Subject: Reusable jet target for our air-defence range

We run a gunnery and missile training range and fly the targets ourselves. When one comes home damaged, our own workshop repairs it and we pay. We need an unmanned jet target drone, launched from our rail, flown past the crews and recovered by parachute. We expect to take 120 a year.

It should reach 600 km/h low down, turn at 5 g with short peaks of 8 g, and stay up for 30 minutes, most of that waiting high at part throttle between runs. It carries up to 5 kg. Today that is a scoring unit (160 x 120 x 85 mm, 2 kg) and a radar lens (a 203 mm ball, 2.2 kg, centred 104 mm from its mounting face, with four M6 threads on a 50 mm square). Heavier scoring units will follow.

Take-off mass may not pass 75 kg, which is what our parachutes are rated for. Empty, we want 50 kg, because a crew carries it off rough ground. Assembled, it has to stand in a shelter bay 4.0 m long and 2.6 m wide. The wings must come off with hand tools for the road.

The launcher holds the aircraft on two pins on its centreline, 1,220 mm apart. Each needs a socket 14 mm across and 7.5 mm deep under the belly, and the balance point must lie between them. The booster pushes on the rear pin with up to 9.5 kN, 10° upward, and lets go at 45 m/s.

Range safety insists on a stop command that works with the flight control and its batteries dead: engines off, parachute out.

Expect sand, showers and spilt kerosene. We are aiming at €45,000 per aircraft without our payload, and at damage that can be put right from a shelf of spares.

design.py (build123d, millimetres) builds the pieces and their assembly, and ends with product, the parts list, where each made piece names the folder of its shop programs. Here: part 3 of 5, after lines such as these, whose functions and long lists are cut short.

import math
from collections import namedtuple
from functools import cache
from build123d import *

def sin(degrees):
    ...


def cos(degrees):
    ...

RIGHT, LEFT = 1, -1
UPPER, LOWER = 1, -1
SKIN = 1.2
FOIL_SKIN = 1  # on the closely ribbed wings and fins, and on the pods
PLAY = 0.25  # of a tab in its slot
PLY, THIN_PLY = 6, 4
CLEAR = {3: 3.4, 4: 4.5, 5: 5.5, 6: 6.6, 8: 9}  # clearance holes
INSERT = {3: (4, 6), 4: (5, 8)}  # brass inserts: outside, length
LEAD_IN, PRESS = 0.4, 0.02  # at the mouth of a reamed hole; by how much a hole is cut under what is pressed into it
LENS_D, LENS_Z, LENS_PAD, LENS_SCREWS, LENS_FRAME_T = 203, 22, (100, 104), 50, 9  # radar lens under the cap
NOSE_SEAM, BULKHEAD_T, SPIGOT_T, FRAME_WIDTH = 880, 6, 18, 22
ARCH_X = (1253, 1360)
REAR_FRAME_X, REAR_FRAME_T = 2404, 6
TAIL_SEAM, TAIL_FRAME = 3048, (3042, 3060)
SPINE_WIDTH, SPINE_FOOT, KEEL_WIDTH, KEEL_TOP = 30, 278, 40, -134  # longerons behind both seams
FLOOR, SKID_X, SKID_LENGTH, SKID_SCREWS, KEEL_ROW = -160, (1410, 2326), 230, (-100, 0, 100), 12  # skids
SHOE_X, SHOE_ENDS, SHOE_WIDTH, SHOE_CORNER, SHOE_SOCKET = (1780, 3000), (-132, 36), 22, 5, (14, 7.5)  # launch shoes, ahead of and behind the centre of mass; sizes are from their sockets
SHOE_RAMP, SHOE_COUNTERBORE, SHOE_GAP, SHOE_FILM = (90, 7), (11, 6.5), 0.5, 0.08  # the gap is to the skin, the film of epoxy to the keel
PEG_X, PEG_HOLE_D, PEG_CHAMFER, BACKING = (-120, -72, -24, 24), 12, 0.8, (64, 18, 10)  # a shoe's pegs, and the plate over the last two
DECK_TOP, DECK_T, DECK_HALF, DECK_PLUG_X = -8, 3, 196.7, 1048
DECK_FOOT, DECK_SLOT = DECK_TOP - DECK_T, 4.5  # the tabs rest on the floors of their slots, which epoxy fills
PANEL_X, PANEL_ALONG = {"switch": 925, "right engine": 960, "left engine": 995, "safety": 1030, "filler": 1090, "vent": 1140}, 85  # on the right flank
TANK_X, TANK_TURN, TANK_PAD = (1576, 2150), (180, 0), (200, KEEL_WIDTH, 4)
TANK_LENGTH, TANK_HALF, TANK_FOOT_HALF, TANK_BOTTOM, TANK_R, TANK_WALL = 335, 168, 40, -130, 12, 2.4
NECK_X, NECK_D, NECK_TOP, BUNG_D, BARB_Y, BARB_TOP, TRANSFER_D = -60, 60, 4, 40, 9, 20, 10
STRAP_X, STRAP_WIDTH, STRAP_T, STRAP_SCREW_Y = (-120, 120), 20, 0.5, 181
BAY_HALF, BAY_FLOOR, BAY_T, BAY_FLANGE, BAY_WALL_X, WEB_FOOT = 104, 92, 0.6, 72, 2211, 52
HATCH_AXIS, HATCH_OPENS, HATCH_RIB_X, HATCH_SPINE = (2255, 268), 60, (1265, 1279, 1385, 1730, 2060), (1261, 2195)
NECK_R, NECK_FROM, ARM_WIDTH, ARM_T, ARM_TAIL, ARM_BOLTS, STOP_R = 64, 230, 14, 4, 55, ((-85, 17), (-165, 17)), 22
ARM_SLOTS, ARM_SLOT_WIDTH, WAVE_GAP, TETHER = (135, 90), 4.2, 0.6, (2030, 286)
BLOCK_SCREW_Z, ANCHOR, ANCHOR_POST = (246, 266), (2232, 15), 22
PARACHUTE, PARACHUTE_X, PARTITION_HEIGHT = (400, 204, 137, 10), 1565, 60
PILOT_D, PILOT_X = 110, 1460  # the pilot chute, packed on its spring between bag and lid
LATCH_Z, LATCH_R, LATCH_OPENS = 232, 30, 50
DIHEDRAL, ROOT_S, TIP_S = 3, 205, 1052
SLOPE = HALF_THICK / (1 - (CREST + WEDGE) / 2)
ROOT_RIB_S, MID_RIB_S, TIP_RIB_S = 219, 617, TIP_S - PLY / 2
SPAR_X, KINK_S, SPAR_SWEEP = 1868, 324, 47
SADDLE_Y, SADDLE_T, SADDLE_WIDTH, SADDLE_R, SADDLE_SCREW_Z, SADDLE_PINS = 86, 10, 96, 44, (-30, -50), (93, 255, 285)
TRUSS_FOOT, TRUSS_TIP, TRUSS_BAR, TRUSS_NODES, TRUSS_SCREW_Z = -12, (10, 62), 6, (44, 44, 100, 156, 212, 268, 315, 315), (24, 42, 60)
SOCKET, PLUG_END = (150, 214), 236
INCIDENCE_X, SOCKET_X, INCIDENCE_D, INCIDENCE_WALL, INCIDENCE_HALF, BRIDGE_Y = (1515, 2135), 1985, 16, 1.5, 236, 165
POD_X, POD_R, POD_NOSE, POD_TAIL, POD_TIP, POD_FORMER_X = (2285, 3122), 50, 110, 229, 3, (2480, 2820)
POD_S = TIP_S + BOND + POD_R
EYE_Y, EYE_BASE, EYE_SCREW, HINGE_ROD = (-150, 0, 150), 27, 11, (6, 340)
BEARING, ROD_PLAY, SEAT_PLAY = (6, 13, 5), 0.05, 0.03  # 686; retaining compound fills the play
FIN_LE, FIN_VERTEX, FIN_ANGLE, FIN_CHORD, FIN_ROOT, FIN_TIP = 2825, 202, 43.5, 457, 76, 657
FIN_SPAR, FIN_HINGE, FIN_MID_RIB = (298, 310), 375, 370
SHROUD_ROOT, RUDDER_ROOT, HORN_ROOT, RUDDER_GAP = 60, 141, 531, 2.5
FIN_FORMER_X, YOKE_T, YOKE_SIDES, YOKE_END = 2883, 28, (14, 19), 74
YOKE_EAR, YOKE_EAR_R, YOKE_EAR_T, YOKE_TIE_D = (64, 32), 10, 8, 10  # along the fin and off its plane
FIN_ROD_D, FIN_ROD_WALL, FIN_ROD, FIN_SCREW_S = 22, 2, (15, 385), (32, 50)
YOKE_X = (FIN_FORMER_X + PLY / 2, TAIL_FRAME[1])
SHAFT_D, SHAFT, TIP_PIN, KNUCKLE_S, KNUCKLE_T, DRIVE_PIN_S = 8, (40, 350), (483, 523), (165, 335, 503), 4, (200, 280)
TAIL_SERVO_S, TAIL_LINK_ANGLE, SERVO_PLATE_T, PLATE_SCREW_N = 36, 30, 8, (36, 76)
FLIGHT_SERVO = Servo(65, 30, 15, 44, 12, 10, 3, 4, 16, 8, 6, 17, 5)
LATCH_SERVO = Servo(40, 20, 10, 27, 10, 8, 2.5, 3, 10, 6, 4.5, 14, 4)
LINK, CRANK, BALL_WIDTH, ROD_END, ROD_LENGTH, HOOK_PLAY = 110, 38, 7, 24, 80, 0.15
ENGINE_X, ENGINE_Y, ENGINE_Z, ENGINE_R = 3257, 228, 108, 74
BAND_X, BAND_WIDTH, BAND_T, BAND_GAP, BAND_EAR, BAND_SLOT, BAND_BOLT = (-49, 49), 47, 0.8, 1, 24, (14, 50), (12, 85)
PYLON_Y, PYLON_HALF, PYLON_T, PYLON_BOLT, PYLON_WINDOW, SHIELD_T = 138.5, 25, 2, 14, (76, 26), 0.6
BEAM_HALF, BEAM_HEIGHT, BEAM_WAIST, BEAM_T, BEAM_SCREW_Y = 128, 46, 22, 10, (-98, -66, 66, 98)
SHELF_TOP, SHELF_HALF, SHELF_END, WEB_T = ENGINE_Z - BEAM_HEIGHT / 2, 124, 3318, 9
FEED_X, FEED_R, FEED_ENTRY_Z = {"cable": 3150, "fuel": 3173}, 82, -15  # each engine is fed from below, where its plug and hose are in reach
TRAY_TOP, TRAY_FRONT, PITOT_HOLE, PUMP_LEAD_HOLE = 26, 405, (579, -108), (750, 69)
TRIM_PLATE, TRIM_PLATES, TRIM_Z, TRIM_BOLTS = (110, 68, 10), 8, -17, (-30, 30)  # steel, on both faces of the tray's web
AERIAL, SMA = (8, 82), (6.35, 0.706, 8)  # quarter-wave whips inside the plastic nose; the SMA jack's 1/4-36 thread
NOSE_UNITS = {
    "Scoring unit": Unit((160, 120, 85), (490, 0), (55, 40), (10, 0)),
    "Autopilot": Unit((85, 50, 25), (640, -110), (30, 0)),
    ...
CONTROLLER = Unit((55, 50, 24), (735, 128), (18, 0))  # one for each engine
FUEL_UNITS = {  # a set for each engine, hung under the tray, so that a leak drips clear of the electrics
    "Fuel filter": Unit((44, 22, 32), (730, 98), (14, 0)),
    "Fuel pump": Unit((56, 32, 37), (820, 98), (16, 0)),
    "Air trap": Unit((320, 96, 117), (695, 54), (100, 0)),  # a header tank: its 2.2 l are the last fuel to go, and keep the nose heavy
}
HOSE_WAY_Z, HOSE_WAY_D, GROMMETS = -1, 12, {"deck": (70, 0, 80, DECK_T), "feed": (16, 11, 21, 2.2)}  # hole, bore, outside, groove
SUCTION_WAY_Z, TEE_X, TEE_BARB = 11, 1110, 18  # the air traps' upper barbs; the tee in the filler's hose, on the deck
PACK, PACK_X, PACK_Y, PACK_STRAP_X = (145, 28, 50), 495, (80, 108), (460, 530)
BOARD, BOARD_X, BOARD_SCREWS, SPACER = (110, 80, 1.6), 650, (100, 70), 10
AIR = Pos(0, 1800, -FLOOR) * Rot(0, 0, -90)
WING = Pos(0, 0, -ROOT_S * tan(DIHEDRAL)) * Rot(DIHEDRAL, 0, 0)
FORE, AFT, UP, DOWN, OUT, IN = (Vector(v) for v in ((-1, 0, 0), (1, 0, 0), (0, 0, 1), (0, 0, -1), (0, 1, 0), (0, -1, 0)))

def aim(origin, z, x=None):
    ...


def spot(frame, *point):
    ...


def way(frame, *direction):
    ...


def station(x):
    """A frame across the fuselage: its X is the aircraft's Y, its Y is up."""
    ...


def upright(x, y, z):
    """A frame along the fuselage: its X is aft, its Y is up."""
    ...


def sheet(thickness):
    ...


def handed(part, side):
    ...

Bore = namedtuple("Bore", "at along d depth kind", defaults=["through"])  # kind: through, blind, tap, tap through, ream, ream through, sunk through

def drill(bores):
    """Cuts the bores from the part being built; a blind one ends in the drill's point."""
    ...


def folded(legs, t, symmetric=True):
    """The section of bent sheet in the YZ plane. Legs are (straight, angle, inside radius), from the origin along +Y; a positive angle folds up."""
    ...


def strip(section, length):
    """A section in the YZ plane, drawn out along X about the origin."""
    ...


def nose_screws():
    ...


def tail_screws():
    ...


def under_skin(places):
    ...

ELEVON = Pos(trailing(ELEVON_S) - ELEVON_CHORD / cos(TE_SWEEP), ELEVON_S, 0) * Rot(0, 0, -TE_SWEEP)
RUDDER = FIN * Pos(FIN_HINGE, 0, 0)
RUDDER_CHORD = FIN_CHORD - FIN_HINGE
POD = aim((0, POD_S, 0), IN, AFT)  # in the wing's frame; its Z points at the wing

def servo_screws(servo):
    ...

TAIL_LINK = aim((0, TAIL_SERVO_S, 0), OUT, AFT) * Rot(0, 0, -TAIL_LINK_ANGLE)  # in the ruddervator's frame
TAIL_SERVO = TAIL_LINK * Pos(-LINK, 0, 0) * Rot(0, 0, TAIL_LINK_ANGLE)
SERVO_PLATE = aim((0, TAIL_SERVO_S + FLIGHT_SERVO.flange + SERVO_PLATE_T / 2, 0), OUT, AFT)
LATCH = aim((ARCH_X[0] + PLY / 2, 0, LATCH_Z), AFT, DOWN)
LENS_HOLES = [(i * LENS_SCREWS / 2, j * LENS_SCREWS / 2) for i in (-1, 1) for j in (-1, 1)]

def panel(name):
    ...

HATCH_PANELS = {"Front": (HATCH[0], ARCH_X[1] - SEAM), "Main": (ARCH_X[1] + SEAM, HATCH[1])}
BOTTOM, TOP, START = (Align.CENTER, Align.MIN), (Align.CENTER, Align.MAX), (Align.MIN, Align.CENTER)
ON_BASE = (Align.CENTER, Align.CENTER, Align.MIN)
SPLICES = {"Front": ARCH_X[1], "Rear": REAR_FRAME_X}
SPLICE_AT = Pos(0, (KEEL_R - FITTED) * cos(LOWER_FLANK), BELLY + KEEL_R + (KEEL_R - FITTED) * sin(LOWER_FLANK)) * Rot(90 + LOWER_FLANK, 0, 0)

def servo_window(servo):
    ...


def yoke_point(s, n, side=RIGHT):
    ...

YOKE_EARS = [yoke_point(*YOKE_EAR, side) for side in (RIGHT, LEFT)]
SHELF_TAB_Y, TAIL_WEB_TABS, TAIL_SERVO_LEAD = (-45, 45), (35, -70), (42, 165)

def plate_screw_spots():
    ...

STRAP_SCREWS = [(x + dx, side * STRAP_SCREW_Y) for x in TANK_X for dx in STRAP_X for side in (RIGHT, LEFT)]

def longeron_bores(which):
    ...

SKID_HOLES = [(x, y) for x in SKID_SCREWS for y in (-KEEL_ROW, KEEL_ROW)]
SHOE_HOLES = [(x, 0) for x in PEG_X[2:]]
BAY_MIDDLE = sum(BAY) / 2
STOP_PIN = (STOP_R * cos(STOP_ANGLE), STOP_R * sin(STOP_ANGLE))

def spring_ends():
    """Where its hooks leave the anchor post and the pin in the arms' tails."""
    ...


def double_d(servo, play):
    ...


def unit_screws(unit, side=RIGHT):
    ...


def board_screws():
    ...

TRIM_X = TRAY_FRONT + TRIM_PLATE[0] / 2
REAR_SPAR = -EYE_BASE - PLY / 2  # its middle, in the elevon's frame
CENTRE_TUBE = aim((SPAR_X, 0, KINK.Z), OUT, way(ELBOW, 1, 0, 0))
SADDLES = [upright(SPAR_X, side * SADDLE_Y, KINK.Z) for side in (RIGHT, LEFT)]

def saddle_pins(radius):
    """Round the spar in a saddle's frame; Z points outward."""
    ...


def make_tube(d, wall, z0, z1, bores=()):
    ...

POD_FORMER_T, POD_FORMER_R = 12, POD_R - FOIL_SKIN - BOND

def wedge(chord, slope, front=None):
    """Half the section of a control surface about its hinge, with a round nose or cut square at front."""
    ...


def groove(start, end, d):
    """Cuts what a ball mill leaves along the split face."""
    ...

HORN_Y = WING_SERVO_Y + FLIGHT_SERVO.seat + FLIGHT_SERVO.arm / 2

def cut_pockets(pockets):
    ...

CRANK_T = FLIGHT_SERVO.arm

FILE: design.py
def yoke_outline(ears=False):
    (inner, outer), (s, n) = YOKE_SIDES, YOKE_EAR
    ear = [(s - YOKE_EAR_R, outer), (s - YOKE_EAR_R, n + YOKE_EAR_R), (YOKE_END, n + YOKE_EAR_R)]
    right = [yoke_point(*p) for p in (*(ear if ears else [(YOKE_END, outer)]), (YOKE_END, -inner))]
    with BuildSketch() as yoke:
        Polygon((0, -outer / cos(FIN_ANGLE)), *right, (0, inner / cos(FIN_ANGLE)), *((-x, y) for x, y in right[::-1]), align=None)
        rounded = [Vector(yoke_point(*p, side)) for p in ear for side in (RIGHT, LEFT) if ears]
        fillet([v for v in yoke.vertices() if abs(v.X) < 1 or any((Vector(v) - p).length < 1 for p in rounded)], 8)
    return yoke.sketch


def yoke_bores():
    bores = []
    for side in (RIGHT, LEFT):
        at = lambda s, n: Vector(*yoke_point(s, n, side), YOKE_T / 2)
        across, along = at(0, 1) - at(0, 0), at(0, 0) - at(1, 0)
        bores.append(Bore(at(YOKE_END, 0), along, FIN_ROD_D + 0.1, YOKE_END - FIN_ROD[0] + 1, "ream"))
        bores += [Bore(at(s, -YOKE_SIDES[0]), across, CLEAR[5], YOKE_SIDES[0]) for s in FIN_SCREW_S]
        bores += [Bore(at(s, YOKE_SIDES[1]), -across, 5, 12, "tap through") for s in FIN_SCREW_S]
    return bores + [Bore(Vector(y, z, 0), UP, CLEAR[6], YOKE_EAR_T + 1) for y, z in YOKE_EARS]


def make_fin_yoke():
    """Takes a rod of each fin and carries their bending across the tail; its ears pass their rolling moment to a frame."""
    with BuildPart() as yoke:
        extrude(yoke_outline(), amount=YOKE_T)
        extrude(yoke_outline(ears=True), amount=YOKE_EAR_T)
        drill(yoke_bores())
    return yoke.part


YOKE_TIE = YOKE_X[1] - YOKE_X[0] - YOKE_EAR_T
YOKE_TIE_BORES = [Bore(Vector(0, 0, 0), UP, 6, 14, "tap"), Bore(Vector(0, 0, YOKE_TIE), DOWN, 6, 14, "tap")]


def make_yoke_tie():
    """Faced to length, two of them set the yokes to the pitch of the fins' rods, and stand as dowels in the tail frame."""
    return make_tube(YOKE_TIE_D, 0, 0, YOKE_TIE, YOKE_TIE_BORES)


RUDDER_R = (FOIL_SKIN + SLOPE * RUDDER_CHORD) / math.hypot(1, SLOPE)
SHROUD_FRONT, SHROUD_BACK = FIN_SPAR[1] - FIN_HINGE, -10
HORN_FRONT = SHROUD_FRONT + RUDDER_GAP + 0.5
TANG = (-46, 8)  # where a knuckle's tang ends, and its height
SHROUD_HOLLOWS = [(-57, -20, s, length, 6.5, 7) for s, length in ((110, 76), (250, 136), (419, 136))]  # they save weight
SHROUD_POCKETS = [(TANG[0] - 2.5, 0, s, KNUCKLE_T + 0.2, 2.05, TANG[1] / 2 + 0.05) for s in KNUCKLE_S] + SHROUD_HOLLOWS
SHROUD_GROOVES = [((0, SHROUD_ROOT - 6), (0, RUDDER_ROOT + 4), SHAFT_D + 1)]
RUDDER_POCKETS = [(-14, 9.5, s, KNUCKLE_T + 0.4, 2.1, 10) for s in KNUCKLE_S] + [(13, 37, s, length, 6.5, 2.5) for s, length in ((170, 44), (240, 64), (468, 360))]
RUDDER_GROOVES = [((0, RUDDER_ROOT - 6), (0, SHAFT[1]), SHAFT_D + 0.1), ((0, TIP_PIN[0]), (0, TIP_PIN[1]), SHAFT_D + 0.1), *(((0, s), (36, s), 4.1) for s in DRIVE_PIN_S)]


def shroud_outline():
    with BuildSketch() as plan:
        Polygon((SHROUD_FRONT, SHROUD_ROOT), (RUDDER_CHORD, SHROUD_ROOT), (RUDDER_CHORD, RUDDER_ROOT - RUDDER_GAP), (SHROUD_BACK, RUDDER_ROOT - RUDDER_GAP), (SHROUD_BACK, HORN_ROOT - RUDDER_GAP), (SHROUD_FRONT, HORN_ROOT - RUDDER_GAP), align=None)
        fillet(plan.vertices().sort_by_distance((SHROUD_BACK, RUDDER_ROOT))[0], 3.2)
    return plan.sketch


def make_fin_shroud(face=UPPER):
    """The fixed part of the fin behind its spar; it holds the knuckles."""
    with BuildPart() as half:
        extrude(wedge(RUDDER_CHORD, SLOPE, SHROUD_FRONT), amount=-FIN_TIP)
        extrude(shroud_outline(), amount=20, mode=Mode.INTERSECT)
        for start, end, d in SHROUD_GROOVES:
            groove(start, end, d)
        cut_pockets(SHROUD_POCKETS)
    return handed(half.part, face)


def ruddervator_outline():
    with BuildSketch() as plan:
        Polygon((-RUDDER_R - 0.2, RUDDER_ROOT), (RUDDER_CHORD, RUDDER_ROOT), (RUDDER_CHORD, FIN_TIP), (HORN_FRONT, FIN_TIP), (HORN_FRONT, HORN_ROOT), (-RUDDER_R - 0.2, HORN_ROOT), align=None)
        with Locations((-5, HORN_ROOT - 3.5)):
            SlotOverall(20, 7, mode=Mode.SUBTRACT)  # the cutter runs out here
    return plan.sketch


def make_ruddervator(face=UPPER):
    with BuildPart() as half:
        extrude(Pos(0, RUDDER_ROOT, 0) * wedge(RUDDER_CHORD, SLOPE), amount=RUDDER_ROOT - HORN_ROOT)
        extrude(Pos(0, HORN_ROOT, 0) * wedge(RUDDER_CHORD, SLOPE, HORN_FRONT), amount=HORN_ROOT - FIN_TIP)
        extrude(ruddervator_outline(), amount=20, mode=Mode.INTERSECT)
        for start, end, d in RUDDER_GROOVES:
            groove(start, end, d)
        cut_pockets(RUDDER_POCKETS)
    return handed(half.part, face)

KNUCKLE_BORES = [Bore(Vector(0, 0, KNUCKLE_T / 2), DOWN, SHAFT_D + 0.1, KNUCKLE_T, "ream through")]


def make_knuckle():
    with BuildPart() as knuckle:
        with BuildSketch(sheet(KNUCKLE_T)):
            Circle(7.5)
            with Locations((TANG[0], 0)):
                Rectangle(-TANG[0], TANG[1], align=START)
        extrude(amount=KNUCKLE_T)
        drill(KNUCKLE_BORES)
    return knuckle.part


SHAFT_FLATS = (TAIL_SERVO_S + FLIGHT_SERVO.seat, TAIL_SERVO_S + FLIGHT_SERVO.seat + CRANK_T)
JOURNAL_D = BEARING[0] - 0.02
SHAFT_AT = aim((0, 0, 0), OUT, AFT) * Rot(0, 0, 90 - TAIL_LINK_ANGLE)  # its X lies along the crank
PIN_WAY = way(SHAFT_AT.inverse(), 1, 0, 0)
SHAFT_BORES = [Bore(Vector(0, 0, s) + PIN_WAY * SHAFT_D / 2, -PIN_WAY, 4 - PRESS, SHAFT_D, "ream through") for s in DRIVE_PIN_S]


def make_torque_shaft(side=RIGHT):
    with BuildPart() as shaft:
        with BuildSketch(Plane.XZ):
            Polygon((0, SHAFT[0]), (JOURNAL_D / 2 - 0.5, SHAFT[0]), (JOURNAL_D / 2, SHAFT[0] + 0.5), (JOURNAL_D / 2, SHAFT_FLATS[0]), (SHAFT_D / 2, SHAFT_FLATS[0]), (SHAFT_D / 2, SHAFT[1]), (0, SHAFT[1]), align=None)
        revolve(axis=Axis.Z)
        with Locations((0, 0, sum(SHAFT_FLATS) / 2)), GridLocations(0, FLIGHT_SERVO.flats + 2, 1, 2):
            Box(SHAFT_D, 2, CRANK_T, mode=Mode.SUBTRACT)
        drill(SHAFT_BORES)
    return handed(shaft.part, side)


PLATE_TOP_S = TAIL_SERVO_S + FLIGHT_SERVO.flange + SERVO_PLATE_T
CRANK_SPACER = (8, 6.2, SHAFT_FLATS[0] - PLATE_TOP_S - 0.1)
PYLON_SPACER = (12, 7, PYLON_Y - SHIELD_T - BEAM_HALF)


def make_spacer(size):
    outside, bore, length = size
    return make_tube(outside, (outside - bore) / 2, 0, length)


SERVO_ON_PLATE = (-LINK * cos(TAIL_LINK_ANGLE), LINK * sin(TAIL_LINK_ANGLE))
PLATE_ROOT = TAIL_FRAME[1] - FIN_LE - FIN_HINGE
SERVO_PLATE_BORES = [
    Bore(Vector(0, 0, SERVO_PLATE_T / 2), DOWN, BEARING[1] + SEAT_PLAY, SERVO_PLATE_T, "ream through"),
    *(Bore(Vector(SERVO_ON_PLATE[0] + x, SERVO_ON_PLATE[1] + y, SERVO_PLATE_T / 2), DOWN, 4, SERVO_PLATE_T, "tap through") for x, y in servo_screws(FLIGHT_SERVO)),
    *(Bore(Vector(PLATE_ROOT, n, 0), AFT, 4, 13, "tap") for n in PLATE_SCREW_N),
]


def make_servo_plate():
    """Holds a ruddervator's servo and the root bearing of its shaft, so the linkage's force stays in one piece."""
    with BuildPart() as plate:
        with BuildSketch(sheet(SERVO_PLATE_T)):
            Polygon((PLATE_ROOT, 28), (-48, 28), (-8.5, -8.5), (10.4, 6), (-32, 82), (PLATE_ROOT, 82), align=None)
            Circle(12)
            with Locations(SERVO_ON_PLATE):
                add(servo_window(FLIGHT_SERVO), mode=Mode.SUBTRACT)
        extrude(amount=SERVO_PLATE_T)
        drill(SERVO_PLATE_BORES)
    return plate.part


# ---- Engine mounts

SHELF_WEB_TABS = (3130, 3258)


def make_engine_shelf():
    """Takes the thrust to the tail frame."""
    with BuildPart() as shelf:
        with BuildSketch(sheet(PLY)) as plan:
            with Locations((TAIL_FRAME[1], 0)):
                Rectangle(SHELF_END - TAIL_FRAME[1], 2 * SHELF_HALF, align=START)
            fillet(plan.vertices().group_by(Axis.X)[-1], 8)
            with Locations(*((TAIL_FRAME[0], y) for y in SHELF_TAB_Y)):
                Rectangle(TAIL_FRAME[1] - TAIL_FRAME[0], 50, align=START)
            with Locations(*((x, 0) for x in SHELF_WEB_TABS)):
                Rectangle(50 + PLAY, WEB_T + PLAY, mode=Mode.SUBTRACT)
            with Locations(*((ENGINE_X + x, y) for x in BAND_X for y in BEAM_SCREW_Y)):
                Circle(CLEAR[5] / 2, mode=Mode.SUBTRACT)
            for x, length in ((SHELF_WEB_TABS[0], 106), (ENGINE_X, 62)):
                with Locations((x, -64), (x, 64)):
                    RectangleRounded(length, 76, 28, mode=Mode.SUBTRACT)
        extrude(amount=PLY)
    return shelf.part


def make_tail_web():
    top = SHELF_TOP - PLY
    with BuildPart() as web:
        with BuildSketch(sheet(WEB_T)):
            Polygon((TAIL_FRAME[1], top), (TAIL_FRAME[1], -115), (TAIL_FRAME[1] + 25, -115), (SHELF_END, top - 35), (SHELF_END, top), align=None)
            with Locations(*((TAIL_FRAME[0], z) for z in TAIL_WEB_TABS)):
                Rectangle(TAIL_FRAME[1] - TAIL_FRAME[0], 50, align=START)
            with Locations(*((x, top) for x in SHELF_WEB_TABS)):
                Rectangle(50, PLY, align=BOTTOM)
            for x, z, r in ((3115, 6, 46), (3197, 28, 27), (3258, 46, 15)):
                with Locations((x, z)):
                    Circle(r, mode=Mode.SUBTRACT)
        extrude(amount=WEB_T)
    return web.part


BEAM_BORES = [
    *(Bore(Vector(side * BEAM_HALF, z, 0), FORE * side, 6, 14, "tap") for side in (RIGHT, LEFT) for z in (-PYLON_BOLT, PYLON_BOLT)),
    *(Bore(Vector(y, -BEAM_HEIGHT / 2, 0), OUT, 5, 11, "tap") for y in BEAM_SCREW_Y),
]


def make_engine_beam():
    with BuildPart() as beam:
        with BuildSketch(sheet(BEAM_T)):
            Rectangle(2 * BEAM_HALF, BEAM_HEIGHT)
            with Locations((0, BEAM_WAIST - BEAM_HEIGHT / 2)):
                RectangleRounded(2 * BEAM_HALF - 42, BEAM_HEIGHT, 14, align=BOTTOM, mode=Mode.SUBTRACT)
            with Locations((0, (BEAM_WAIST - BEAM_HEIGHT) / 2)), GridLocations(58, 0, 2, 1):
                SlotOverall(50, BEAM_WAIST - 12, mode=Mode.SUBTRACT)
        extrude(amount=BEAM_T)
        drill(BEAM_BORES)
    return beam.part


PYLON_LENGTH = BAND_X[1] - BAND_X[0] + BAND_WIDTH
PYLON_HOLES = [(x, z) for x in BAND_X for z in (-PYLON_BOLT, PYLON_BOLT)]
PYLON_REACH = ENGINE_Y - PYLON_Y - math.sqrt((ENGINE_R + BAND_T) ** 2 - (PYLON_HALF - PYLON_T) ** 2)
PYLON_LEGS = [(PYLON_HALF - 2 * PYLON_T, 90, PYLON_T), (PYLON_REACH - 2 * PYLON_T - 0.03, 0, 0)]
SHIELD_LEGS, SHIELD_LENGTH, SHIELD_AFT = [(PYLON_HALF + 1, 32, 1), (51, 0, 0)], 320, 78  # it stands off the tail cone, from the combustor to the nozzle's end
SHIELD_TAPER = (120, 43)  # its wings narrow as the cone draws away from the nozzle


def make_channel(legs, t, length, aft=0, window=None):
    with BuildPart() as channel:
        add(strip(folded(legs, t), length))
        if window:
            with BuildSketch():
                SlotOverall(*window)
            extrude(amount=t, mode=Mode.SUBTRACT)
        with Locations(*((x - aft, z) for x, z in PYLON_HOLES)):
            Hole(CLEAR[6] / 2)
    return channel.part


def make_pylon():
    return make_channel(PYLON_LEGS, PYLON_T, PYLON_LENGTH, window=PYLON_WINDOW)


def make_heat_shield():
    (web, angle, radius), (wing, _, _) = SHIELD_LEGS
    corner = Pos(SHIELD_LENGTH / 2, web, radius + SHIELD_T) * Rot(angle, 0, 0) * Pos(0, wing, -radius - SHIELD_T)
    with BuildPart() as shield:
        add(make_channel(SHIELD_LEGS, SHIELD_T, SHIELD_LENGTH, SHIELD_AFT))
        with BuildSketch(Plane(corner)):
            Polygon((-SHIELD_TAPER[0], 0), (0, -SHIELD_TAPER[1]), (1, 1), align=None)
        taper = extrude(amount=2 * SHIELD_T, both=True, mode=Mode.SUBTRACT)
        mirror(taper, about=Plane.XZ, mode=Mode.SUBTRACT)
    return shield.part


BAND_BEND, BAND_FLAT = 2, 2
BAND_SPAN = ENGINE_R + BAND_T + BAND_BEND
BAND_ANGLE = math.degrees(math.acos((BAND_BEND + BAND_T + BAND_GAP) / math.hypot(BAND_SPAN, BAND_FLAT)) - math.atan2(BAND_FLAT, BAND_SPAN))
BAND_LEGS = [(BAND_EAR, BAND_ANGLE, BAND_BEND), (BAND_FLAT, -2 * BAND_ANGLE, ENGINE_R), (BAND_FLAT, BAND_ANGLE, BAND_BEND), (BAND_EAR, 0, 0)]
BAND_TIP = BAND_EAR + BAND_FLAT * cos(BAND_ANGLE) + BAND_SPAN * sin(BAND_ANGLE)


def make_engine_band():
    """Half a clamp about the engine's axis, X; its ears stand off the other half's, so the screws at their roots draw it tight round the case."""
    width, reach = BAND_SLOT
    with BuildPart() as band:
        add(strip(folded(BAND_LEGS, BAND_T, symmetric=False), BAND_WIDTH).moved(Pos(0, -BAND_TIP, BAND_GAP)))
        with GridLocations(2 * BAND_BOLT[0], 2 * BAND_BOLT[1], 2, 2):
            Hole(CLEAR[4] / 2)
        with BuildSketch(Plane.XY.rotated((90 - reach, 0, 0))):
            with Locations((0, ENGINE_R)):
                Rectangle(width, 10)
        revolve(axis=Axis.X, revolution_arc=2 * reach, mode=Mode.SUBTRACT)
        with Locations(*(Rot(a, 0, 0) * Pos(0, 0, ENGINE_R) for a in (-reach, reach))):
            Cylinder(width / 2, 10, mode=Mode.SUBTRACT)
    return band.part


TIE_T = 1.5


def make_band_tie():
    with BuildPart() as tie:
        with BuildSketch(sheet(TIE_T)):
            SlotOverall(PYLON_LENGTH - 6, 14)
            with Locations(*((x, 0) for x in BAND_X)), GridLocations(2 * BAND_BOLT[0], 0, 2, 1):
                Circle(CLEAR[4] / 2, mode=Mode.SUBTRACT)
        extrude(amount=TIE_T)
    return tie.part


# ---- Bought parts

CAP_HEAD, BUTTON_HEAD = {3: 5.5, 4: 7, 5: 8.5, 6: 10, 8: 13}, {3: 5.7, 4: 7.6, 6: 10.5, 8: 14}
WASHER = {3: (7, 3.2, 0.5), 4: (9, 4.3, 0.8), 5: (10, 5.3, 1), 6: (12, 6.4, 1.6), 8: (16, 8.4, 1.6)}


def turned(*points):
    """A solid of revolution about Z through (radius, z)."""
    with BuildPart() as part:
        with BuildSketch(Plane.XZ):
            Polygon(*points, align=None)
        revolve(axis=Axis.Z)
    return part.part


@cache
def make_screw(kind, size, length):
    """ISO 4762 cap, ISO 7380 button or ISO 10642 countersunk head."""
    r = size / 2
    if kind == "ISO4762":
        head = [(r, 0), (CAP_HEAD[size] / 2, 0), (CAP_HEAD[size] / 2, size), (0, size)]
    elif kind == "ISO7380":
        head = [(r, 0), (BUTTON_HEAD[size] / 2, 0), (0.46 * BUTTON_HEAD[size], 0.2 * size), (0.35 * size, 0.55 * size), (0, 0.55 * size)]
    else:
        head = [(r, -0.62 * size), (1.12 * size, 0), (0, 0)]
    return turned((0, -length), (r, -length), *head)


@cache
def make_nut(size, flats, height):
    with BuildPart() as nut:
        with BuildSketch():
            RegularPolygon(flats / 2, 6, major_radius=False)
            Circle(size / 2, mode=Mode.SUBTRACT)
        extrude(amount=height)
    return nut.part


def make_ring(outside, bore, z0, z1):
    return make_tube(outside, (outside - bore) / 2, z0, z1)


def make_washer(size):
    return make_ring(*WASHER[size][:2], 0, WASHER[size][2])


def make_insert(size):
    return make_ring(INSERT[size][0], size, -INSERT[size][1], 0)


def make_servo_case(servo):
    with BuildPart() as case:
        with BuildSketch(Plane.XY.offset(-servo.below)):
            with Locations((-servo.nose, 0)):
                RectangleRounded(servo.length, servo.width, 2, align=START)
        extrude(amount=servo.below + servo.above)
        with BuildSketch():
            with Locations((-servo.nose - servo.ear, 0)):
                RectangleRounded(servo.length + 2 * servo.ear, servo.width - 2, 2, align=START)
            with Locations(*servo_screws(servo)):
                Circle(servo.screw / 2 + 0.15, mode=Mode.SUBTRACT)
        extrude(amount=servo.flange)
        with Locations((0, 0, servo.above)):
            Cylinder(servo.shaft * 1.2, 2, align=ON_BASE)
        Cylinder(servo.shaft / 2 + 0.03, servo.above + 2, align=ON_BASE, mode=Mode.SUBTRACT)
    return case.part


def make_servo_output(servo):
    """Its flats drive the crank, and end just under the crank's face so that the screw clamps it."""
    with BuildPart() as output:
        with Locations((0, 0, 0.1)):
            Cylinder(servo.shaft / 2, servo.seat - 0.1, align=ON_BASE)
        extrude(Pos(0, 0, servo.seat) * double_d(servo, 0), amount=servo.arm - 0.2)
        with Locations((0, 0, servo.seat + servo.arm)):
            Hole(servo.screw / 2, 11)
    return output.part


def make_rod_end():
    """The housing of an M4 rod end; its shank lies along X."""
    with BuildPart() as housing:
        Cylinder(7, 5.2)
        with BuildSketch(Plane.YZ.offset(8)):
            Circle(3.4)
        extrude(amount=ROD_END - 8)
        with Locations((7, 0, 0)):
            Box(4, 5, 5)
        Sphere(4.78, mode=Mode.SUBTRACT)
        with Locations(aim((ROD_END, 0, 0), AFT)):
            Hole(2, 13)
    return housing.part


def make_rod_end_ball():
    with BuildPart() as ball:
        Sphere(4.75)
        Box(10, 10, BALL_WIDTH, mode=Mode.INTERSECT)
        Hole(2.05)
    return ball.part


RIMS = [[(ENGINE_R, z), (ENGINE_R + 2, z), (ENGINE_R + 2, z + 5), (ENGINE_R, z + 5)] for z in (-PYLON_LENGTH / 2 - 5.2, PYLON_LENGTH / 2 + 0.2)]  # the bands sit between them
ENGINE_OUTSIDE = [(50, -122), (64, -112), (71, -100), (ENGINE_R, -86), *RIMS[0], *RIMS[1], (ENGINE_R, 94), (68, 105), (66, 105), (66, 110), (53, 110), (52, 167), (38, 234)]


def make_engine_case():
    """About Z, from the starter to the nozzle: diffuser, combustor, shaft tunnel and exhaust cone stand in it."""
    inside = [(37, 234), (51, 167), (52, 104), (64, 102), (72.5, 92), (72.5, -66), (56, -66), (43, -84), (42, -112), (47, -122)]
    with BuildPart() as case:
        add(turned(*ENGINE_OUTSIDE, *inside))
        add(turned((0, -207), (10, -205), (16, -199), (17, -190), (17, -150), (20, -140), (12, -122), (0, -122)))
        add(turned((8.05, -55), (62, -55), (62, -50), (17, -50), (17, 96), (8.05, 96), (8.05, 86), (12, 86), (12, -40), (8.05, -40)))
        add(turned((28, 84), (28, -35), (64, -35), (64, 84), (62.5, 84), (62.5, -33.5), (29.5, -33.5), (29.5, 84)))
        add(turned((0, 122), (28, 122), (26, 160), (0, 205)))
        for inner, outer, z, length, count in ((60, 73, -52.5, 5, 6), (63, 73, 60, 10, 3), (20, 52, 140, 20, 3)):
            with Locations((0, 0, z)), PolarLocations((inner + outer) / 2, count, start_angle=30):
                Box(outer - inner, 1.5, length)
        with PolarLocations(0, 3, start_angle=60):
            with Locations(Pos(32, 0, -134) * Rot(0, 52, 0)):
                Box(3, 4, 44)
        with Locations((0, 0, 110)), PolarLocations(59.5, 16):
            Cylinder(2.75, 3, align=ON_BASE)
        with Locations((0, 0, -90)), PolarLocations(ENGINE_R, 6, start_angle=30):
            Cylinder(3.5, 5, rotation=(0, 90, 0))  # the heads of the cowl's screws
        for name, r in (("cable", 5), ("fuel", 3)):
            add(Solid.make_cylinder(r, FEED_R - 60, Plane((60, 0, FEED_X[name] - ENGINE_X), z_dir=AFT)))
    return case.part


def make_engine_rotor():
    """Impeller, shaft and turbine wheel."""
    with BuildPart() as rotor:
        add(turned((0, -118), (9, -114), (13, -92), (26, -70), (52, -59), (52, -56), (8, -56), (8, 97), (32, 100), (32, 114), (8, 118), (0, 118)))
        with BuildSketch(Plane.XZ.offset(-0.6)):
            Polygon((8, -108), (10, -80), (30, -58), (51, -58), (51, -63), (41, -82), (40.5, -108), align=None)
        blade = extrude(amount=1.2, mode=Mode.PRIVATE)
        with PolarLocations(0, 9):
            add(blade)
        with Locations((0, 0, 107)), PolarLocations(40, 15):
            Box(20, 1.5, 14, rotation=(40, 0, 0))
    return rotor.part


def make_unit(unit, round_body=False):
    """A boxed or a round unit on a foot with two M4 holes; a round one has a hose barb on its axis in front, and one in line with the bulkhead's hose ways behind."""
    length, width, height = unit.size
    with BuildPart() as body:
        if round_body:
            Box(length - 6, 14, height - width / 2, align=ON_BASE)
            with Locations((0, 0, height - width / 2)):
                Cylinder(width / 2, length, rotation=(0, 90, 0))
            with Locations((-length / 2, 0, height - width / 2), (length / 2, 0, TRAY_TOP - PLY - HOSE_WAY_Z)):
                Cylinder(3, 20, rotation=(0, 90, 0))
        else:
            with BuildSketch():
                RectangleRounded(length, width, 5)
            extrude(amount=height)
            chamfer(body.edges().group_by(Axis.Z)[-1], 2)
        if unit.jack:
            with Locations((*unit.jack, height)):
                Cylinder(SMA[0] / 2, SMA[2], align=ON_BASE)
        drill([Bore(Vector(k * unit.screw[0], k * unit.screw[1], 0), UP, 4, 8) for k in (-1, 1)])
    return body.part


def make_air_trap():
    """The filler feeds its lower rear barb and the upper one leads to the front tank, so it fills first and empties last. The engine draws from its axis, so half its fuel always stays."""
    unit = FUEL_UNITS["Air trap"]
    with BuildPart() as trap:
        add(make_unit(unit, round_body=True))
        with Locations((unit.size[0] / 2, 0, TRAY_TOP - PLY - SUCTION_WAY_Z)):
            Cylinder(3, 20, rotation=(0, 90, 0))
    return trap.part


def make_hose_tee():
    size = 2 * (HOSE_WAY_Z - DECK_TOP)
    with BuildPart() as tee:
        Box(size, size, size)
        Cylinder(3, 2 * TEE_BARB, rotation=(90, 0, 0))
        Cylinder(3, TEE_BARB, align=ON_BASE)
    return tee.part


def make_aerial():
    d, length = AERIAL
    return turned((SMA[0] / 2, 0), (d / 2 + 1, 0), (d / 2 + 1, 16), (d / 2, 20), (d / 2 - 1, length - 1), (d / 2 - 2, length), (0, length), (0, SMA[2] - 2), (SMA[0] / 2, SMA[2] - 2))


BAG_TOP = BAY_FLOOR + BAY_T + PARACHUTE[2]


def make_pilot_chute():
    """Its coil spring is packed down inside its canopy, under a stiff cap."""
    r, height = PILOT_D / 2, SPINE_FOOT - BAG_TOP
    return turned((0, 0), (r - 3, 0), (r, 3), (r, height - 3), (r - 3, height), (0, height))


def make_block(length, width, height, corner):
    with BuildPart() as block:
        Box(length, width, height, align=ON_BASE)
        fillet(block.edges().filter_by(Axis.X), corner)
    return block.part


def make_radar_lens():
    """It stands on the pad of its metal cap."""
    pad, height = LENS_PAD
    with BuildPart() as lens:
        Cylinder(pad / 2, 30, align=ON_BASE)
        with Locations((0, 0, height)):
            Sphere(LENS_D / 2)
        drill([Bore(Vector(x, y, 0), UP, 6, 12) for x, y in LENS_HOLES])
    return lens.part


def make_grommet(use):
    hole, bore, outside, groove = GROMMETS[use]
    half = [(hole / 2, groove / 2), (outside / 2, groove / 2), (outside / 2 - 1, groove / 2 + 2), (bore / 2, groove / 2 + 2)]
    return turned(*((r, -z) for r, z in half[::-1]), *half)


def make_pack_strap():
    height = PACK[2] + PLY
    with BuildPart() as strap:
        with BuildSketch(Plane.YZ):
            RectangleRounded(2 * PACK[1] + 3, height + 3, 1.6)
            Rectangle(2 * PACK[1], height, mode=Mode.SUBTRACT)
        extrude(amount=12.5, both=True)
    return strap.part


BARBS = {2: [(0, 1, 6), (0, -1, TRANSFER_D)], 3: [(1, -1, 6), (-1, -1, 6), (-1, 1, TRANSFER_D)]}  # in steps of BARB_Y, and diameter


def make_stopper(barbs):
    """An expanding bung; the clunk that hangs on each barb that draws fuel is left undrawn."""
    with BuildPart() as stopper:
        add(turned((0, -12), (BUNG_D / 2, -12), (BUNG_D / 2, 0), (BUNG_D / 2 + 4, 0), (BUNG_D / 2 + 4, 3), (0, 3)))
        for x, y, d in BARBS[barbs]:
            with Locations((x * BARB_Y, y * BARB_Y)):
                Cylinder(d / 2, BARB_TOP - NECK_TOP, align=ON_BASE)
    return stopper.part


def make_spring_post():
    groove_z = ANCHOR[0] - BAY_WALL_X - PLY / 2
    return turned((0, -15), (2.5, -15), (2.5, 0), (5, 0), (5, 4), (4, 5), (4, groove_z - 6), (2.5, groove_z - 6), (2.5, groove_z - 1.6), (1.8, groove_z - 1.3), (1.8, groove_z + 1.3), (4, groove_z + 1.6), (4, ANCHOR_POST), (0, ANCHOR_POST))


def make_wing_socket():
    return turned((0, SOCKET[0]), (INCIDENCE_D / 2, SOCKET[0]), (INCIDENCE_D / 2, SOCKET[1]), (6.5, SOCKET[1]), (5.5, SOCKET[1] - 1), (5.5, SOCKET[1] - 14), (0, SOCKET[1] - 14))


def make_wing_plug():
    return turned((0, SOCKET[1] - 13), (4.5, SOCKET[1] - 13), (5.3, SOCKET[1] - 12), (5.3, SOCKET[1] + 0.5), (INCIDENCE_D / 2, SOCKET[1] + 0.5), (INCIDENCE_D / 2, PLUG_END), (0, PLUG_END))


def make_pitot():
    with BuildPart() as pitot:
        with Locations((0, 0, -9)):
            Cylinder(4, 52)
        with Locations((-32, 0, -32)):
            Cylinder(3, 70, rotation=(0, 90, 0))
    return pitot.part


def make_panel_part(inner, head=2.5):
    """A switch, arming plug, hose coupling or vent with a round head and an M12 x 1 neck; inner is (radius, length) of what stands inside."""
    r, length = inner
    return turned((0, -length), (r, -length), (r, -10), (6, -10.5), (6, 0), (9.5, 0), (8.5, head), (0, head))


# ---- Assembly. Each function fits the pieces of one group in order, and says what holds them

PLACES, JOINS, BODIES = {}, [], {"airframe": []}
HERE, OVER = Location(), Rot(180, 0, 0)
SIDES = {RIGHT: "right", LEFT: "left"}
CAP = "Cap screw"  # these have lock nuts; the others a dry nylon patch, since liquid thread lock cracks polycarbonate
LOCKED_CAP, BUTTON, SUNK = (f"{head} screw with locking patch" for head in ("Cap", "Button", "Countersunk"))


def opposite(v):
    return Vector(v.X, -v.Y, v.Z)


def across(place, plane="XZ"):
    """The same place on the left, for a piece that is symmetric about, or mirrored in, one of its own planes."""
    z = opposite(way(place, 0, 0, 1))
    return aim(opposite(place.position), -z if plane == "XY" else z, opposite(way(place, 1, 0, 0)))


def both(places, plane="XZ"):
    return [*places, *(across(p, plane) for p in places)]


def point(v):
    return [round(c, 3) for c in spot(AIR, *v)]


def heading(v):
    return [round(c, 6) for c in way(AIR, *v).normalized()]


def listed(names):
    return [names] if isinstance(names, str) else list(names)


def join(names, **held_by):
    JOINS.extend([a, b, kind] for a in listed(names) for kind, others in held_by.items() for b in listed(others))


class Group:
    """Pieces that are put together aside. Places and ways are those of the right side, in the group's frame."""

    def __init__(self, name, side=None, frame=HERE, body=None):
        self.name, self.side, self.frame, self.body, self.steps = f"{SIDES[side]} {name}" if side else name, side, frame, body, []

    def turn(self, v):
        v = way(self.frame, *v)
        return opposite(v) if self.side == LEFT else v

    def book(self, name, *places, plane="XZ", body=None):
        known = PLACES.setdefault(name, [])
        known += [across(self.frame * p, plane) if self.side == LEFT else self.frame * p for p in places]
        names = [f"{name}-{len(known) - k}" for k in reversed(range(len(places)))]
        BODIES.setdefault(body or self.body or "airframe", []).extend(names)
        return names

    def step(self, names, come, travel):
        """Come is the way from which they arrive, or a list of moves from their place outward."""
        if not self.steps:
            self.steps.append({"put": names})
        elif isinstance(come, list):
            self.steps.append({"put": names, "path": [[round(c, 3) for c in way(AIR, *self.turn(move))] for move in come]})
        else:
            self.steps.append({"put": names, "from": heading(self.turn(come)), "travel": travel})

    def fit(self, name, *places, come=None, travel=60, plane="XZ", body=None, **held_by):
        """With no way given, each comes along its own Z."""
        names, batches = self.book(name, *places, plane=plane, body=body), {}
        for copy, place in zip(names, places):
            batches.setdefault(str(heading(way(place, 0, 0, 1))) if come is None else "", (come or way(place, 0, 0, 1), []))[1].append(copy)
        for along, batch in batches.values():
            self.step(batch, along, travel)
        join(names, **held_by)
        return names[0] if len(names) == 1 else names

    def screw(self, kind, size, length, *places, washer=False, body=None):
        if washer:
            self.fit(f"Washer M{size}", *places, travel=4, body=body)
        return self.fit(f"{kind} M{size}x{length}", *(p * Pos(0, 0, WASHER[size][2] if washer else 0) for p in places), travel=length + 2, body=body)

    def nut(self, size, *places, washer=False):
        if washer:
            self.fit(f"Washer M{size}", *places, travel=10)
        return self.fit(f"Lock nut M{size}", *(p * Pos(0, 0, WASHER[size][2] if washer else 0) for p in places), travel=12)

    def inserts(self, size, places, holder):
        return self.fit(f"Insert M{size}", *places, travel=10, press=holder)  # knurled, and melted in with a hot tip

    def bushes(self, places, wood):
        return self.fit("Threaded bush M4", *places, travel=10, glue=wood)

    def unit(self, name, place, body, come=None, travel=60, parts=("case", "output"), turn=HERE):
        """A bought unit with a part that moves."""
        names = self.book(f"{name} {parts[0]}", place) + self.book(f"{name} {parts[1]}", place * turn, body=body)
        self.step(names, come or way(place, 0, 0, 1), travel)
        return names

    def take(self, group, come=UP, travel=100):
        self.steps.insert(0, {"group": group.name, "steps": group.steps})
        first = all("group" in step for step in self.steps)
        self.steps.append({"put": [f"@{group.name}"]}) if first else self.step([f"@{group.name}"], come, travel)


MADE = {}  # copies that later steps or the joints name


def keel_and_spar(air):
    keel = MADE["keel"] = air.fit("Keel", HERE)
    air.bushes([Pos(b.at) for b in longeron_bores("keel") if b.d < PEG_HOLE_D], keel)
    air.fit("Backing plate", *(Pos(x, 0, KEEL_TOP + BACKING[2] / 2) for x in SHOE_X), glue=keel)
    box = Group("spar box")
    tube = box.fit("Centre spar", CENTRE_TUBE)
    for side, place in zip(SIDES, SADDLES):
        saddle = box.fit("Saddle", place, come=OUT * side, travel=220, glue=tube)
        box.fit("Pin 6x12", *(place * pin for pin in saddle_pins(SADDLE_R - 12)), travel=14, press=[saddle, tube])  # reamed together, with the wing bolts' holes set downward
    frames = []
    for end in (FORE, AFT):
        frames.append(box.fit("Floor frame", station(SPAR_X + end.X * (SADDLE_WIDTH + PLY) / 2), come=DOWN, glue=keel))
        box.screw(LOCKED_CAP, 6, 20, *(aim((SPAR_X + end.X * (SADDLE_WIDTH / 2 + PLY), side * SADDLE_Y, z), end) for side in SIDES for z in SADDLE_SCREW_Z), washer=True)
    air.take(box)
    frames.append(air.fit("Seam frame", station(ARCH_X[1]), come=UP, glue=keel))
    MADE["floor frames"] = frames


def decks(air):
    level, (ahead, behind, at_seam) = Pos(0, 0, DECK_TOP - DECK_T / 2), MADE["floor frames"]
    air.fit("Tank pad", *(Pos(x, 0, KEEL_TOP) for x in TANK_X), glue=MADE["keel"])
    for k, (which, frames, stopper, come) in enumerate((("front", [ahead, at_seam], "Feed stopper", [UP * 20 + FORE * 40, UP * 240]), ("rear", [behind], "Tank stopper", [UP * 1, AFT * 500]))):
        group, x = Group(f"{which} deck"), TANK_X[k]
        MADE[which] = group.fit(f"{which.title()} deck", level, glue=frames)
        place, screws = Pos(x, 0, 0) * Rot(0, 0, TANK_TURN[k]), STRAP_SCREWS[4 * k : 4 * k + 4]
        tank = group.fit("Tank", place, come=DOWN)
        group.fit(stopper, place * Pos(NECK_X, 0, NECK_TOP), press=tank)  # its own screw swells it in the neck
        group.fit("Tank strap", *(Pos(x + dx, 0, TANK_BOTTOM - STRAP_T) for dx in STRAP_X), come=DOWN, travel=140)
        group.screw(BUTTON, 4, 12, *(aim((*p, DECK_FOOT - STRAP_T), DOWN) for p in screws))
        group.nut(4, *(Pos(*p, DECK_TOP) for p in screws), washer=True)
        air.take(group, come)
    for x in INCIDENCE_X:
        tube = air.fit("Incidence tube", aim((x, 0, 0), OUT), travel=2 * INCIDENCE_HALF)
        deck = MADE["front" if x < SPAR_X else "rear"]
        air.fit("Bridge", *(upright(x, side * BRIDGE_Y, 0) for side in SIDES), come=UP, glue=[tube, deck])
    for side in SIDES:
        socket = air.fit("Wing socket", aim((SOCKET_X, 0, 0), OUT * side), come=UP)
        air.fit("Bridge", upright(SOCKET_X, side * BRIDGE_Y, 0), come=UP, glue=[socket, MADE["rear"]])


def nose_frame(air):
    bulkhead = MADE["bulkhead"] = air.fit("Bulkhead", station(NOSE_SEAM + BULKHEAD_T / 2), come=FORE, glue=[MADE["keel"], MADE["front"]])
    rack = Group("nose rack")
    tray = MADE["tray"] = rack.fit("Nose tray", Pos(0, 0, TRAY_TOP - PLY / 2), glue=bulkhead)
    rack.fit("Tray web", upright(0, 0, 0), come=DOWN, glue=[tray, bulkhead, MADE["keel"], MADE["front"], MADE["floor frames"][2]])
    air.take(rack, FORE, 500)
    air.fit("Deck plug", Pos(DECK_PLUG_X, 0, DECK_TOP - DECK_T / 2), snap=MADE["front"])
    air.fit("Hose tee", Pos(TEE_X, 0, HOSE_WAY_Z), glue=MADE["front"])
    ring = Group("nose spigot")
    ring.bushes(both(under_skin(nose_screws())), ring.fit("Nose spigot", station(NOSE_SEAM - SPIGOT_T / 2), glue=bulkhead))
    air.take(ring, FORE, 500)


def fuel_units(air, *names):
    for name in names:
        unit = FUEL_UNITS[name]
        air.fit(name, *both([Pos(*unit.at, TRAY_TOP - PLY) * OVER]), come=[DOWN * 80, FORE * 480])
        air.screw(BUTTON, 4, 12, *(Pos(x, y, TRAY_TOP) for side in SIDES for x, y in unit_screws(unit, side)))


def nose_equipment(air):
    under = lambda holes: [aim((x, y, TRAY_TOP - PLY), DOWN) for x, y in holes]
    fuel_units(air, "Fuel filter", "Fuel pump")
    for name, unit in NOSE_UNITS.items():
        air.fit(name, Pos(*unit.at, TRAY_TOP))
        air.screw(BUTTON, 4, 12, *under(unit_screws(unit)))
    air.fit("Aerial", *(Pos(*unit.at, TRAY_TOP) * Pos(*unit.jack, unit.size[2] + 2) for unit in NOSE_UNITS.values() if unit.jack), travel=10)
    air.fit("Engine controller", *both([Pos(*CONTROLLER.at, TRAY_TOP)]))
    air.screw(BUTTON, 4, 12, *under([p for side in SIDES for p in unit_screws(CONTROLLER, side)]))
    plate_t, half = TRIM_PLATE[2], WEB_T / 2 + TRIM_PLATE[2] * TRIM_PLATES / 2
    for k in range(TRIM_PLATES):
        side = (RIGHT, LEFT)[k % 2]
        air.fit("Trim plate", upright(TRIM_X, side * (WEB_T / 2 + plate_t * (k // 2 + 0.5)), TRIM_Z), come=FORE, travel=TRIM_PLATE[0] + 10)
    air.screw(CAP, 8, 110, *(aim((TRIM_X + x, half, TRIM_Z), OUT) for x in TRIM_BOLTS), washer=True)
    air.nut(8, *(aim((TRIM_X + x, -half, TRIM_Z), IN) for x in TRIM_BOLTS), washer=True)
    air.fit("Board spacer", *(Pos(x, y, TRAY_TOP) for x, y in board_screws()))
    air.screw(BUTTON, 3, 10, *under(board_screws()))
    fuel_units(air, "Air trap")
    air.fit("Power board", Pos(BOARD_X, 0, TRAY_TOP + SPACER))
    air.screw(BUTTON, 3, 6, *(Pos(x, y, TRAY_TOP + SPACER + BOARD[2]) for x, y in board_screws()))
    for side in SIDES:
        packs = [air.fit("Battery pack", Pos(PACK_X, side * y, TRAY_TOP)) for y in PACK_Y]
        straps = air.book("Battery strap", *(Pos(x, side * sum(PACK_Y) / 2, TRAY_TOP + (PACK[2] - PLY) / 2) for x in PACK_STRAP_X))
        air.steps.append({"put": straps, "in_place": "threaded"})
        join(straps, tie=packs, glue=MADE["tray"])  # bonded under the tray, and closed over the packs by hook and loop

def upper_frames(air):
    rear = MADE["rear frame"] = air.fit("Rear frame", station(REAR_FRAME_X), come=[AFT * 30, UP * 200], glue=[MADE["keel"], MADE["rear"]])
    arches = MADE["arches"] = [air.fit(name, station(x), come=UP, glue=MADE["front"]) for name, x in zip(("Arch", "Seam arch"), ARCH_X)]
    air.fit("Front spine", HERE, come=UP, glue=[MADE["bulkhead"], arches[0]])
    back = Group("bay wall")
    wall = MADE["bay wall"] = back.fit("Bay wall", station(BAY_WALL_X), glue=MADE["rear"])
    hinge, pivot = Group("hinge block"), upright(HATCH_AXIS[0], 0, HATCH_AXIS[1])
    block = hinge.fit("Hinge block", pivot, glue=wall)
    hinge.inserts(4, [aim((BAY_WALL_X + PLY / 2, 0, z), FORE) for z in BLOCK_SCREW_Z], block)
    MADE["stop pin"] = hinge.fit("Pin 5x40", pivot * Pos(*STOP_PIN, -20), glue=block)
    back.take(hinge, AFT)
    back.screw(BUTTON, 4, 12, *(aim((BAY_WALL_X - PLY / 2, 0, z), FORE) for z in BLOCK_SCREW_Z))
    back.fit("Spring post", aim((BAY_WALL_X + PLY / 2, 0, ANCHOR[1]), AFT))
    back.nut(5, aim((BAY_WALL_X - PLY / 2, 0, ANCHOR[1]), FORE), washer=True)
    bay = MADE["bay"] = air.fit("Parachute bay", Pos(BAY_MIDDLE, 0, BAY_FLOOR), travel=220, glue=[arches[1], wall])
    air.fit("Bay partition", station(PARACHUTE_X + PARACHUTE[0] / 2 + 1 + PLY / 2) * Pos(0, BAY_FLOOR + BAY_T, 0), come=UP, travel=220, glue=bay)
    air.take(back, [UP * 6, AFT * 40, UP * 320])
    air.screw(LOCKED_CAP, 6, 20, *(aim((BAY_WALL_X + PLY / 2, side * SADDLE_Y, z), AFT) for side in SIDES for z in TRUSS_SCREW_Z), washer=True)
    MADE["spine"] = air.fit("Rear spine", HERE, come=UP, glue=[wall, block, rear])
    bag = air.fit("Parachute", Pos(PARACHUTE_X, 0, BAY_FLOOR + BAY_T), travel=220, rests=bay)
    air.fit("Pilot chute", Pos(PILOT_X, 0, BAG_TOP), rests=bag)
    for (which, x), frames in zip(SPLICES.items(), ([arches[1], MADE["floor frames"][2]], rear)):
        for side in SIDES:
            MADE[which, side] = air.fit(f"{which} splice", Pos(x, 0, 0) * Rot(0, 0, 90 - 90 * side) * SPLICE_AT, come=OUT * side, travel=230, glue=frames)


def fit_crank(group, place, body, shaft):
    seat = place * Rot(0, 0, 90) * Pos(0, 0, FLIGHT_SERVO.seat)
    group.fit("Crank", seat * Pos(0, 0, CRANK_T / 2), travel=7, body=body, press=shaft)
    group.screw(BUTTON, 4, 10, seat * Pos(0, 0, CRANK_T), washer=True, body=body)


def hatch(air):
    MADE["latch servo"] = air.unit("Latch servo", LATCH, "latch hook")
    holes = [LATCH * Pos(x, y, 0) for x, y in servo_screws(LATCH_SERVO)]
    air.screw(CAP, 3, 14, *(p * Pos(0, 0, LATCH_SERVO.flange) for p in holes))
    air.nut(3, *(p * Pos(0, 0, -PLY) * OVER for p in holes))
    seat = LATCH * Pos(0, 0, LATCH_SERVO.seat) * Rot(0, 0, 180)
    MADE["hook"] = air.fit("Latch hook", seat * Pos(0, 0, LATCH_SERVO.arm / 2), travel=10, body="latch hook")
    air.screw(BUTTON, 3, 10, seat * Pos(0, 0, LATCH_SERVO.arm), washer=True, body="latch hook")
    lid = Group("hatch", body="hatch")
    spine = lid.fit("Hatch spine", HERE)
    ribs = lid.fit("Hatch rib", *(station(x) for x in HATCH_RIB_X), come=DOWN, glue=spine)
    arms = MADE["arms"] = [lid.fit("Hatch arm", upright(HATCH_AXIS[0], side * (SPINE_WIDTH + ARM_T) / 2, HATCH_AXIS[1]), come=OUT * side) for side in SIDES]
    bolts = [aim((HATCH_AXIS[0] + x, SPINE_WIDTH / 2 + ARM_T, HATCH_AXIS[1] + z), OUT) for x, z in ARM_BOLTS]
    lid.fit("Wave washer M4", *bolts, travel=4)  # the nuts are set to leave it springy, so that the lid slides into its slots by hand
    lid.screw(CAP, 4, 45, *(p * Pos(0, 0, WAVE_GAP) for p in bolts))
    lid.nut(4, *(across(p) for p in bolts))
    for which, under in zip(HATCH_PANELS, (ribs[:2], ribs[2:])):
        lid.fit(f"{which} hatch panel", HERE, come=UP, glue=[spine, *under])
    air.take(lid, UP, 120)
    for size, x in ((6, 0), (5, ARM_TAIL)):
        air.fit(f"Pin {size}x40", aim((HATCH_AXIS[0] + x, -20, HATCH_AXIS[1]), OUT), body="hatch", press=arms)
    # Bedded in epoxy with the lid down and the hook shut, which sets the latch's play
    MADE["latch pin"] = air.fit("Pin 5x20", aim((HATCH_RIB_X[0] - PLY / 2, 0, LATCH_Z + LATCH_R), AFT), come=[AFT * 25, DOWN * 120, OUT * 250], body="hatch", glue=ribs[:2])
    low, high = spring_ends()
    air.fit("Hatch spring", aim(low, high - low, OUT), come=[Vector(high.Z - low.Z, 0, low.X - high.X) * 0.15, OUT * 40])


def tail_servo(side):
    group, name = Group("tail servo", side, RUDDER), f"{SIDES[side]} ruddervator"
    plate = group.fit("Servo plate", SERVO_PLATE, plane="XY")
    outer, MADE[f"{name} ring"] = group.unit("Bearing", aim((0, PLATE_TOP_S - BEARING[2], 0), OUT), name, parts=("outer ring", "inner ring"))
    join(outer, glue=plate)
    MADE[f"{name} servo"] = group.unit("Flight servo", TAIL_SERVO, f"{name} crank", IN, turn=Rot(0, 0, 90 - TAIL_LINK_ANGLE))
    group.screw(LOCKED_CAP, 4, 10, *(TAIL_SERVO * Pos(x, y, 0) * OVER for x, y in servo_screws(FLIGHT_SERVO)))
    fit_crank(group, TAIL_LINK * Pos(-LINK, 0, 0), f"{name} crank", MADE[f"{name} servo"][1])
    return group


def tail_structure(air):
    ears = lambda x, toward: [aim((x, y, FIN_VERTEX + z), toward) for y, z in YOKE_EARS]
    webs = air.fit("Keel web", *(upright(0, side * (KEEL_WIDTH + THIN_PLY) / 2, 0) for side in SIDES), come=UP, glue=[MADE["keel"], MADE["rear frame"]])
    front = Group("fin former")
    MADE["fin former"] = front.fit("Fin former", station(FIN_FORMER_X), glue=MADE["spine"])
    front.fit("Fin yoke", station(YOKE_X[0]) * Pos(0, FIN_VERTEX, 0), glue=MADE["fin former"])
    tail = Group("tail frame")
    frame = MADE["tail frame"] = tail.fit("Tail frame", station(sum(TAIL_FRAME) / 2), glue=[MADE["keel"], MADE["spine"], *webs])
    tail.bushes(both(under_skin(tail_screws())), frame)
    tail.fit("Fin yoke", station(YOKE_X[1]) * Pos(0, FIN_VERTEX, 0), glue=frame)
    tail.fit("Yoke tie", *ears(YOKE_X[1], FORE), glue=frame)
    tail.screw(LOCKED_CAP, 6, 20, *ears(YOKE_X[1] + YOKE_EAR_T, AFT), washer=True)
    mount = Group("engine shelf")
    shelf = mount.fit("Engine shelf", Pos(0, 0, SHELF_TOP - PLY / 2), glue=frame)
    mount.fit("Tail web", upright(0, 0, 0), come=DOWN, glue=[shelf, frame])
    mount.fit("Engine beam", *(station(ENGINE_X + x) * Pos(0, ENGINE_Z, 0) for x in BAND_X), come=UP)
    mount.screw(LOCKED_CAP, 5, 16, *(aim((ENGINE_X + x, y, SHELF_TOP - PLY), DOWN) for x in BAND_X for y in BEAM_SCREW_Y), washer=True)
    tail.take(mount, AFT)
    for side in SIDES:
        tail.take(tail_servo(side), AFT, 200)
        tail.screw(LOCKED_CAP, 4, 30, *(aim((TAIL_FRAME[0], side * p.Y, p.Z), FORE) for p in plate_screw_spots()), washer=True)
    tail.take(front, FORE)
    tail.screw(LOCKED_CAP, 6, 25, *ears(YOKE_X[0] - PLY, FORE), washer=True)
    air.take(tail, AFT, 200)


def shells(air):
    for side, hand in SIDES.items():
        front, rear = (MADE[which, side] for which in SPLICES)
        air.fit(f"Centre shell {hand}", HERE, come=OUT * side, travel=330, glue=[MADE[k] for k in ("keel", "spine", "bay", "bay wall", "front", "rear")] + [front, rear, *MADE["floor frames"][:2]])
        group = Group(f"{hand} forward shell")
        shell = group.fit(f"Forward shell {hand}", HERE, glue=[MADE["keel"], MADE["bulkhead"], "Front spine-1", MADE["front"], MADE["arches"][0], front])
        for name in PANEL_X if side == RIGHT else ():
            group.fit({"switch": "Master switch", "filler": "Filler coupling", "vent": "Tank vent"}.get(name, "Arming plug"), panel(name))
            group.fit("Panel nut M12", panel(name) * Pos(0, 0, -SKIN) * OVER, glue=shell)  # bonded, so that the fitting can be changed from outside
        air.take(group, OUT * side, 230)
        air.fit(f"Rear shell {hand}", HERE, come=OUT * side, travel=230, glue=[rear, *(MADE[k] for k in ("keel", "spine", "fin former", "tail frame"))])
    air.fit("Skid", *(Pos(x, 0, 0) for x in SKID_X), come=DOWN)
    air.screw(SUNK, 4, 25, *(aim((x + dx, y, FLOOR), DOWN) for x in SKID_X for dx, y in SKID_HOLES))
    air.fit("Launch shoe", *(Pos(x, 0, 0) for x in SHOE_X), come=DOWN, glue=MADE["keel"])
    air.screw(LOCKED_CAP, 6, 30, *(aim((x + dx, y, FLOOR + SHOE_COUNTERBORE[1]), DOWN) for x in SHOE_X for dx, y in SHOE_HOLES))


BALL_Z = FLIGHT_SERVO.seat + CRANK_T + BALL_WIDTH / 2


def pushrod(parent, side, name, link):
    """A threaded rod between two ball ends, locked by thin nuts; link is in the parent's frame."""
    line = link * Pos(-LINK / 2, CRANK, BALL_Z)
    group = Group(f"{name.split()[1]} pushrod", side, parent.frame * line, f"{name} pushrod")
    group.fit("Pushrod", aim((ROD_LENGTH / 2, 0, 0), AFT))
    for end, body in ((FORE, f"{name} crank"), (AFT, name)):
        group.fit("Thin nut M4", aim(end * (LINK / 2 - ROD_END), -end), come=end, travel=20)
        group.unit("Rod end", aim(end * LINK / 2, UP, -end), body, end, 20, ("housing", "ball"))
    parent.take(group, way(link, 0, 0, 1), 6)
    for x, body in ((-LINK / 2, f"{name} crank"), (LINK / 2, name)):
        parent.screw(LOCKED_CAP, 4, 12, line * Pos(x, 0, BALL_WIDTH / 2), body=body)


def elevon(side):
    """The rear spar with the elevon hung on it."""
    name, frame = f"{SIDES[side]} elevon", WING * ELEVON
    rod = Group("hinge rod", side, frame)
    pin, eyes = rod.fit("Hinge rod", aim((0, 0, 0), OUT), body=name), []
    for y in (EYE_Y[1], HORN_Y, EYE_Y[0], EYE_Y[2]):
        if y == HORN_Y:
            horn = rod.fit("Elevon horn", aim((0, y, 0), OUT, AFT), come=IN, travel=180, plane="XY", body=name, glue=pin)
            continue
        group, place = Group(f"hinge eye {EYE_Y.index(y) + 1}", side, frame), aim((0, y, 0), OUT, AFT)
        eye = group.fit("Hinge eye", place)
        outer, inner = group.unit("Bearing", place * Pos(0, 0, -BEARING[2] / 2), name, parts=("outer ring", "inner ring"))
        join(outer, glue=eye)
        join(inner, glue=pin)
        rod.take(group, IN if y < 0 else OUT, 190)
    halves = [rod.fit(f"{face} elevon half {SIDES[side]}", place, body=name, glue=[pin, horn]) for face, place in (("Upper", HERE), ("Lower", OVER))]
    join(halves[0], glue=halves[1])
    group = Group("rear spar", side, frame)
    spar = group.fit("Rear spar", station(REAR_SPAR), plane="XY")
    group.take(rod, AFT)
    group.screw(LOCKED_CAP, 3, 12, *(aim((REAR_SPAR - PLY / 2, y, z), FORE) for y in EYE_Y for z in (-EYE_SCREW, EYE_SCREW)))
    return group, spar


def wing_tip(side):
    group = Group("pod", side, WING)
    inner = group.fit("Inner pod shell", POD)
    places = [aim((x, POD_S, 0), AFT, IN) for x in POD_FORMER_X]
    formers = []
    for k, place in enumerate(places):
        ring = Group(f"pod former {k + 1}", side, WING)
        formers.append(ring.fit("Pod former", place, glue=inner))
        ring.bushes([place * aim((POD_FORMER_R, 0, 0), AFT)], formers[-1])
        group.take(ring, OUT)
    rib = group.fit("Tip rib", upright(0, TIP_RIB_S, 0), plane="XY", glue=inner)
    group.screw(BUTTON, 4, 16, *(aim((x, TIP_S - PLY, 0), IN) for x in POD_FORMER_X))
    group.fit("Outer pod shell", POD * OVER, glue=[inner, *formers])
    return group, rib
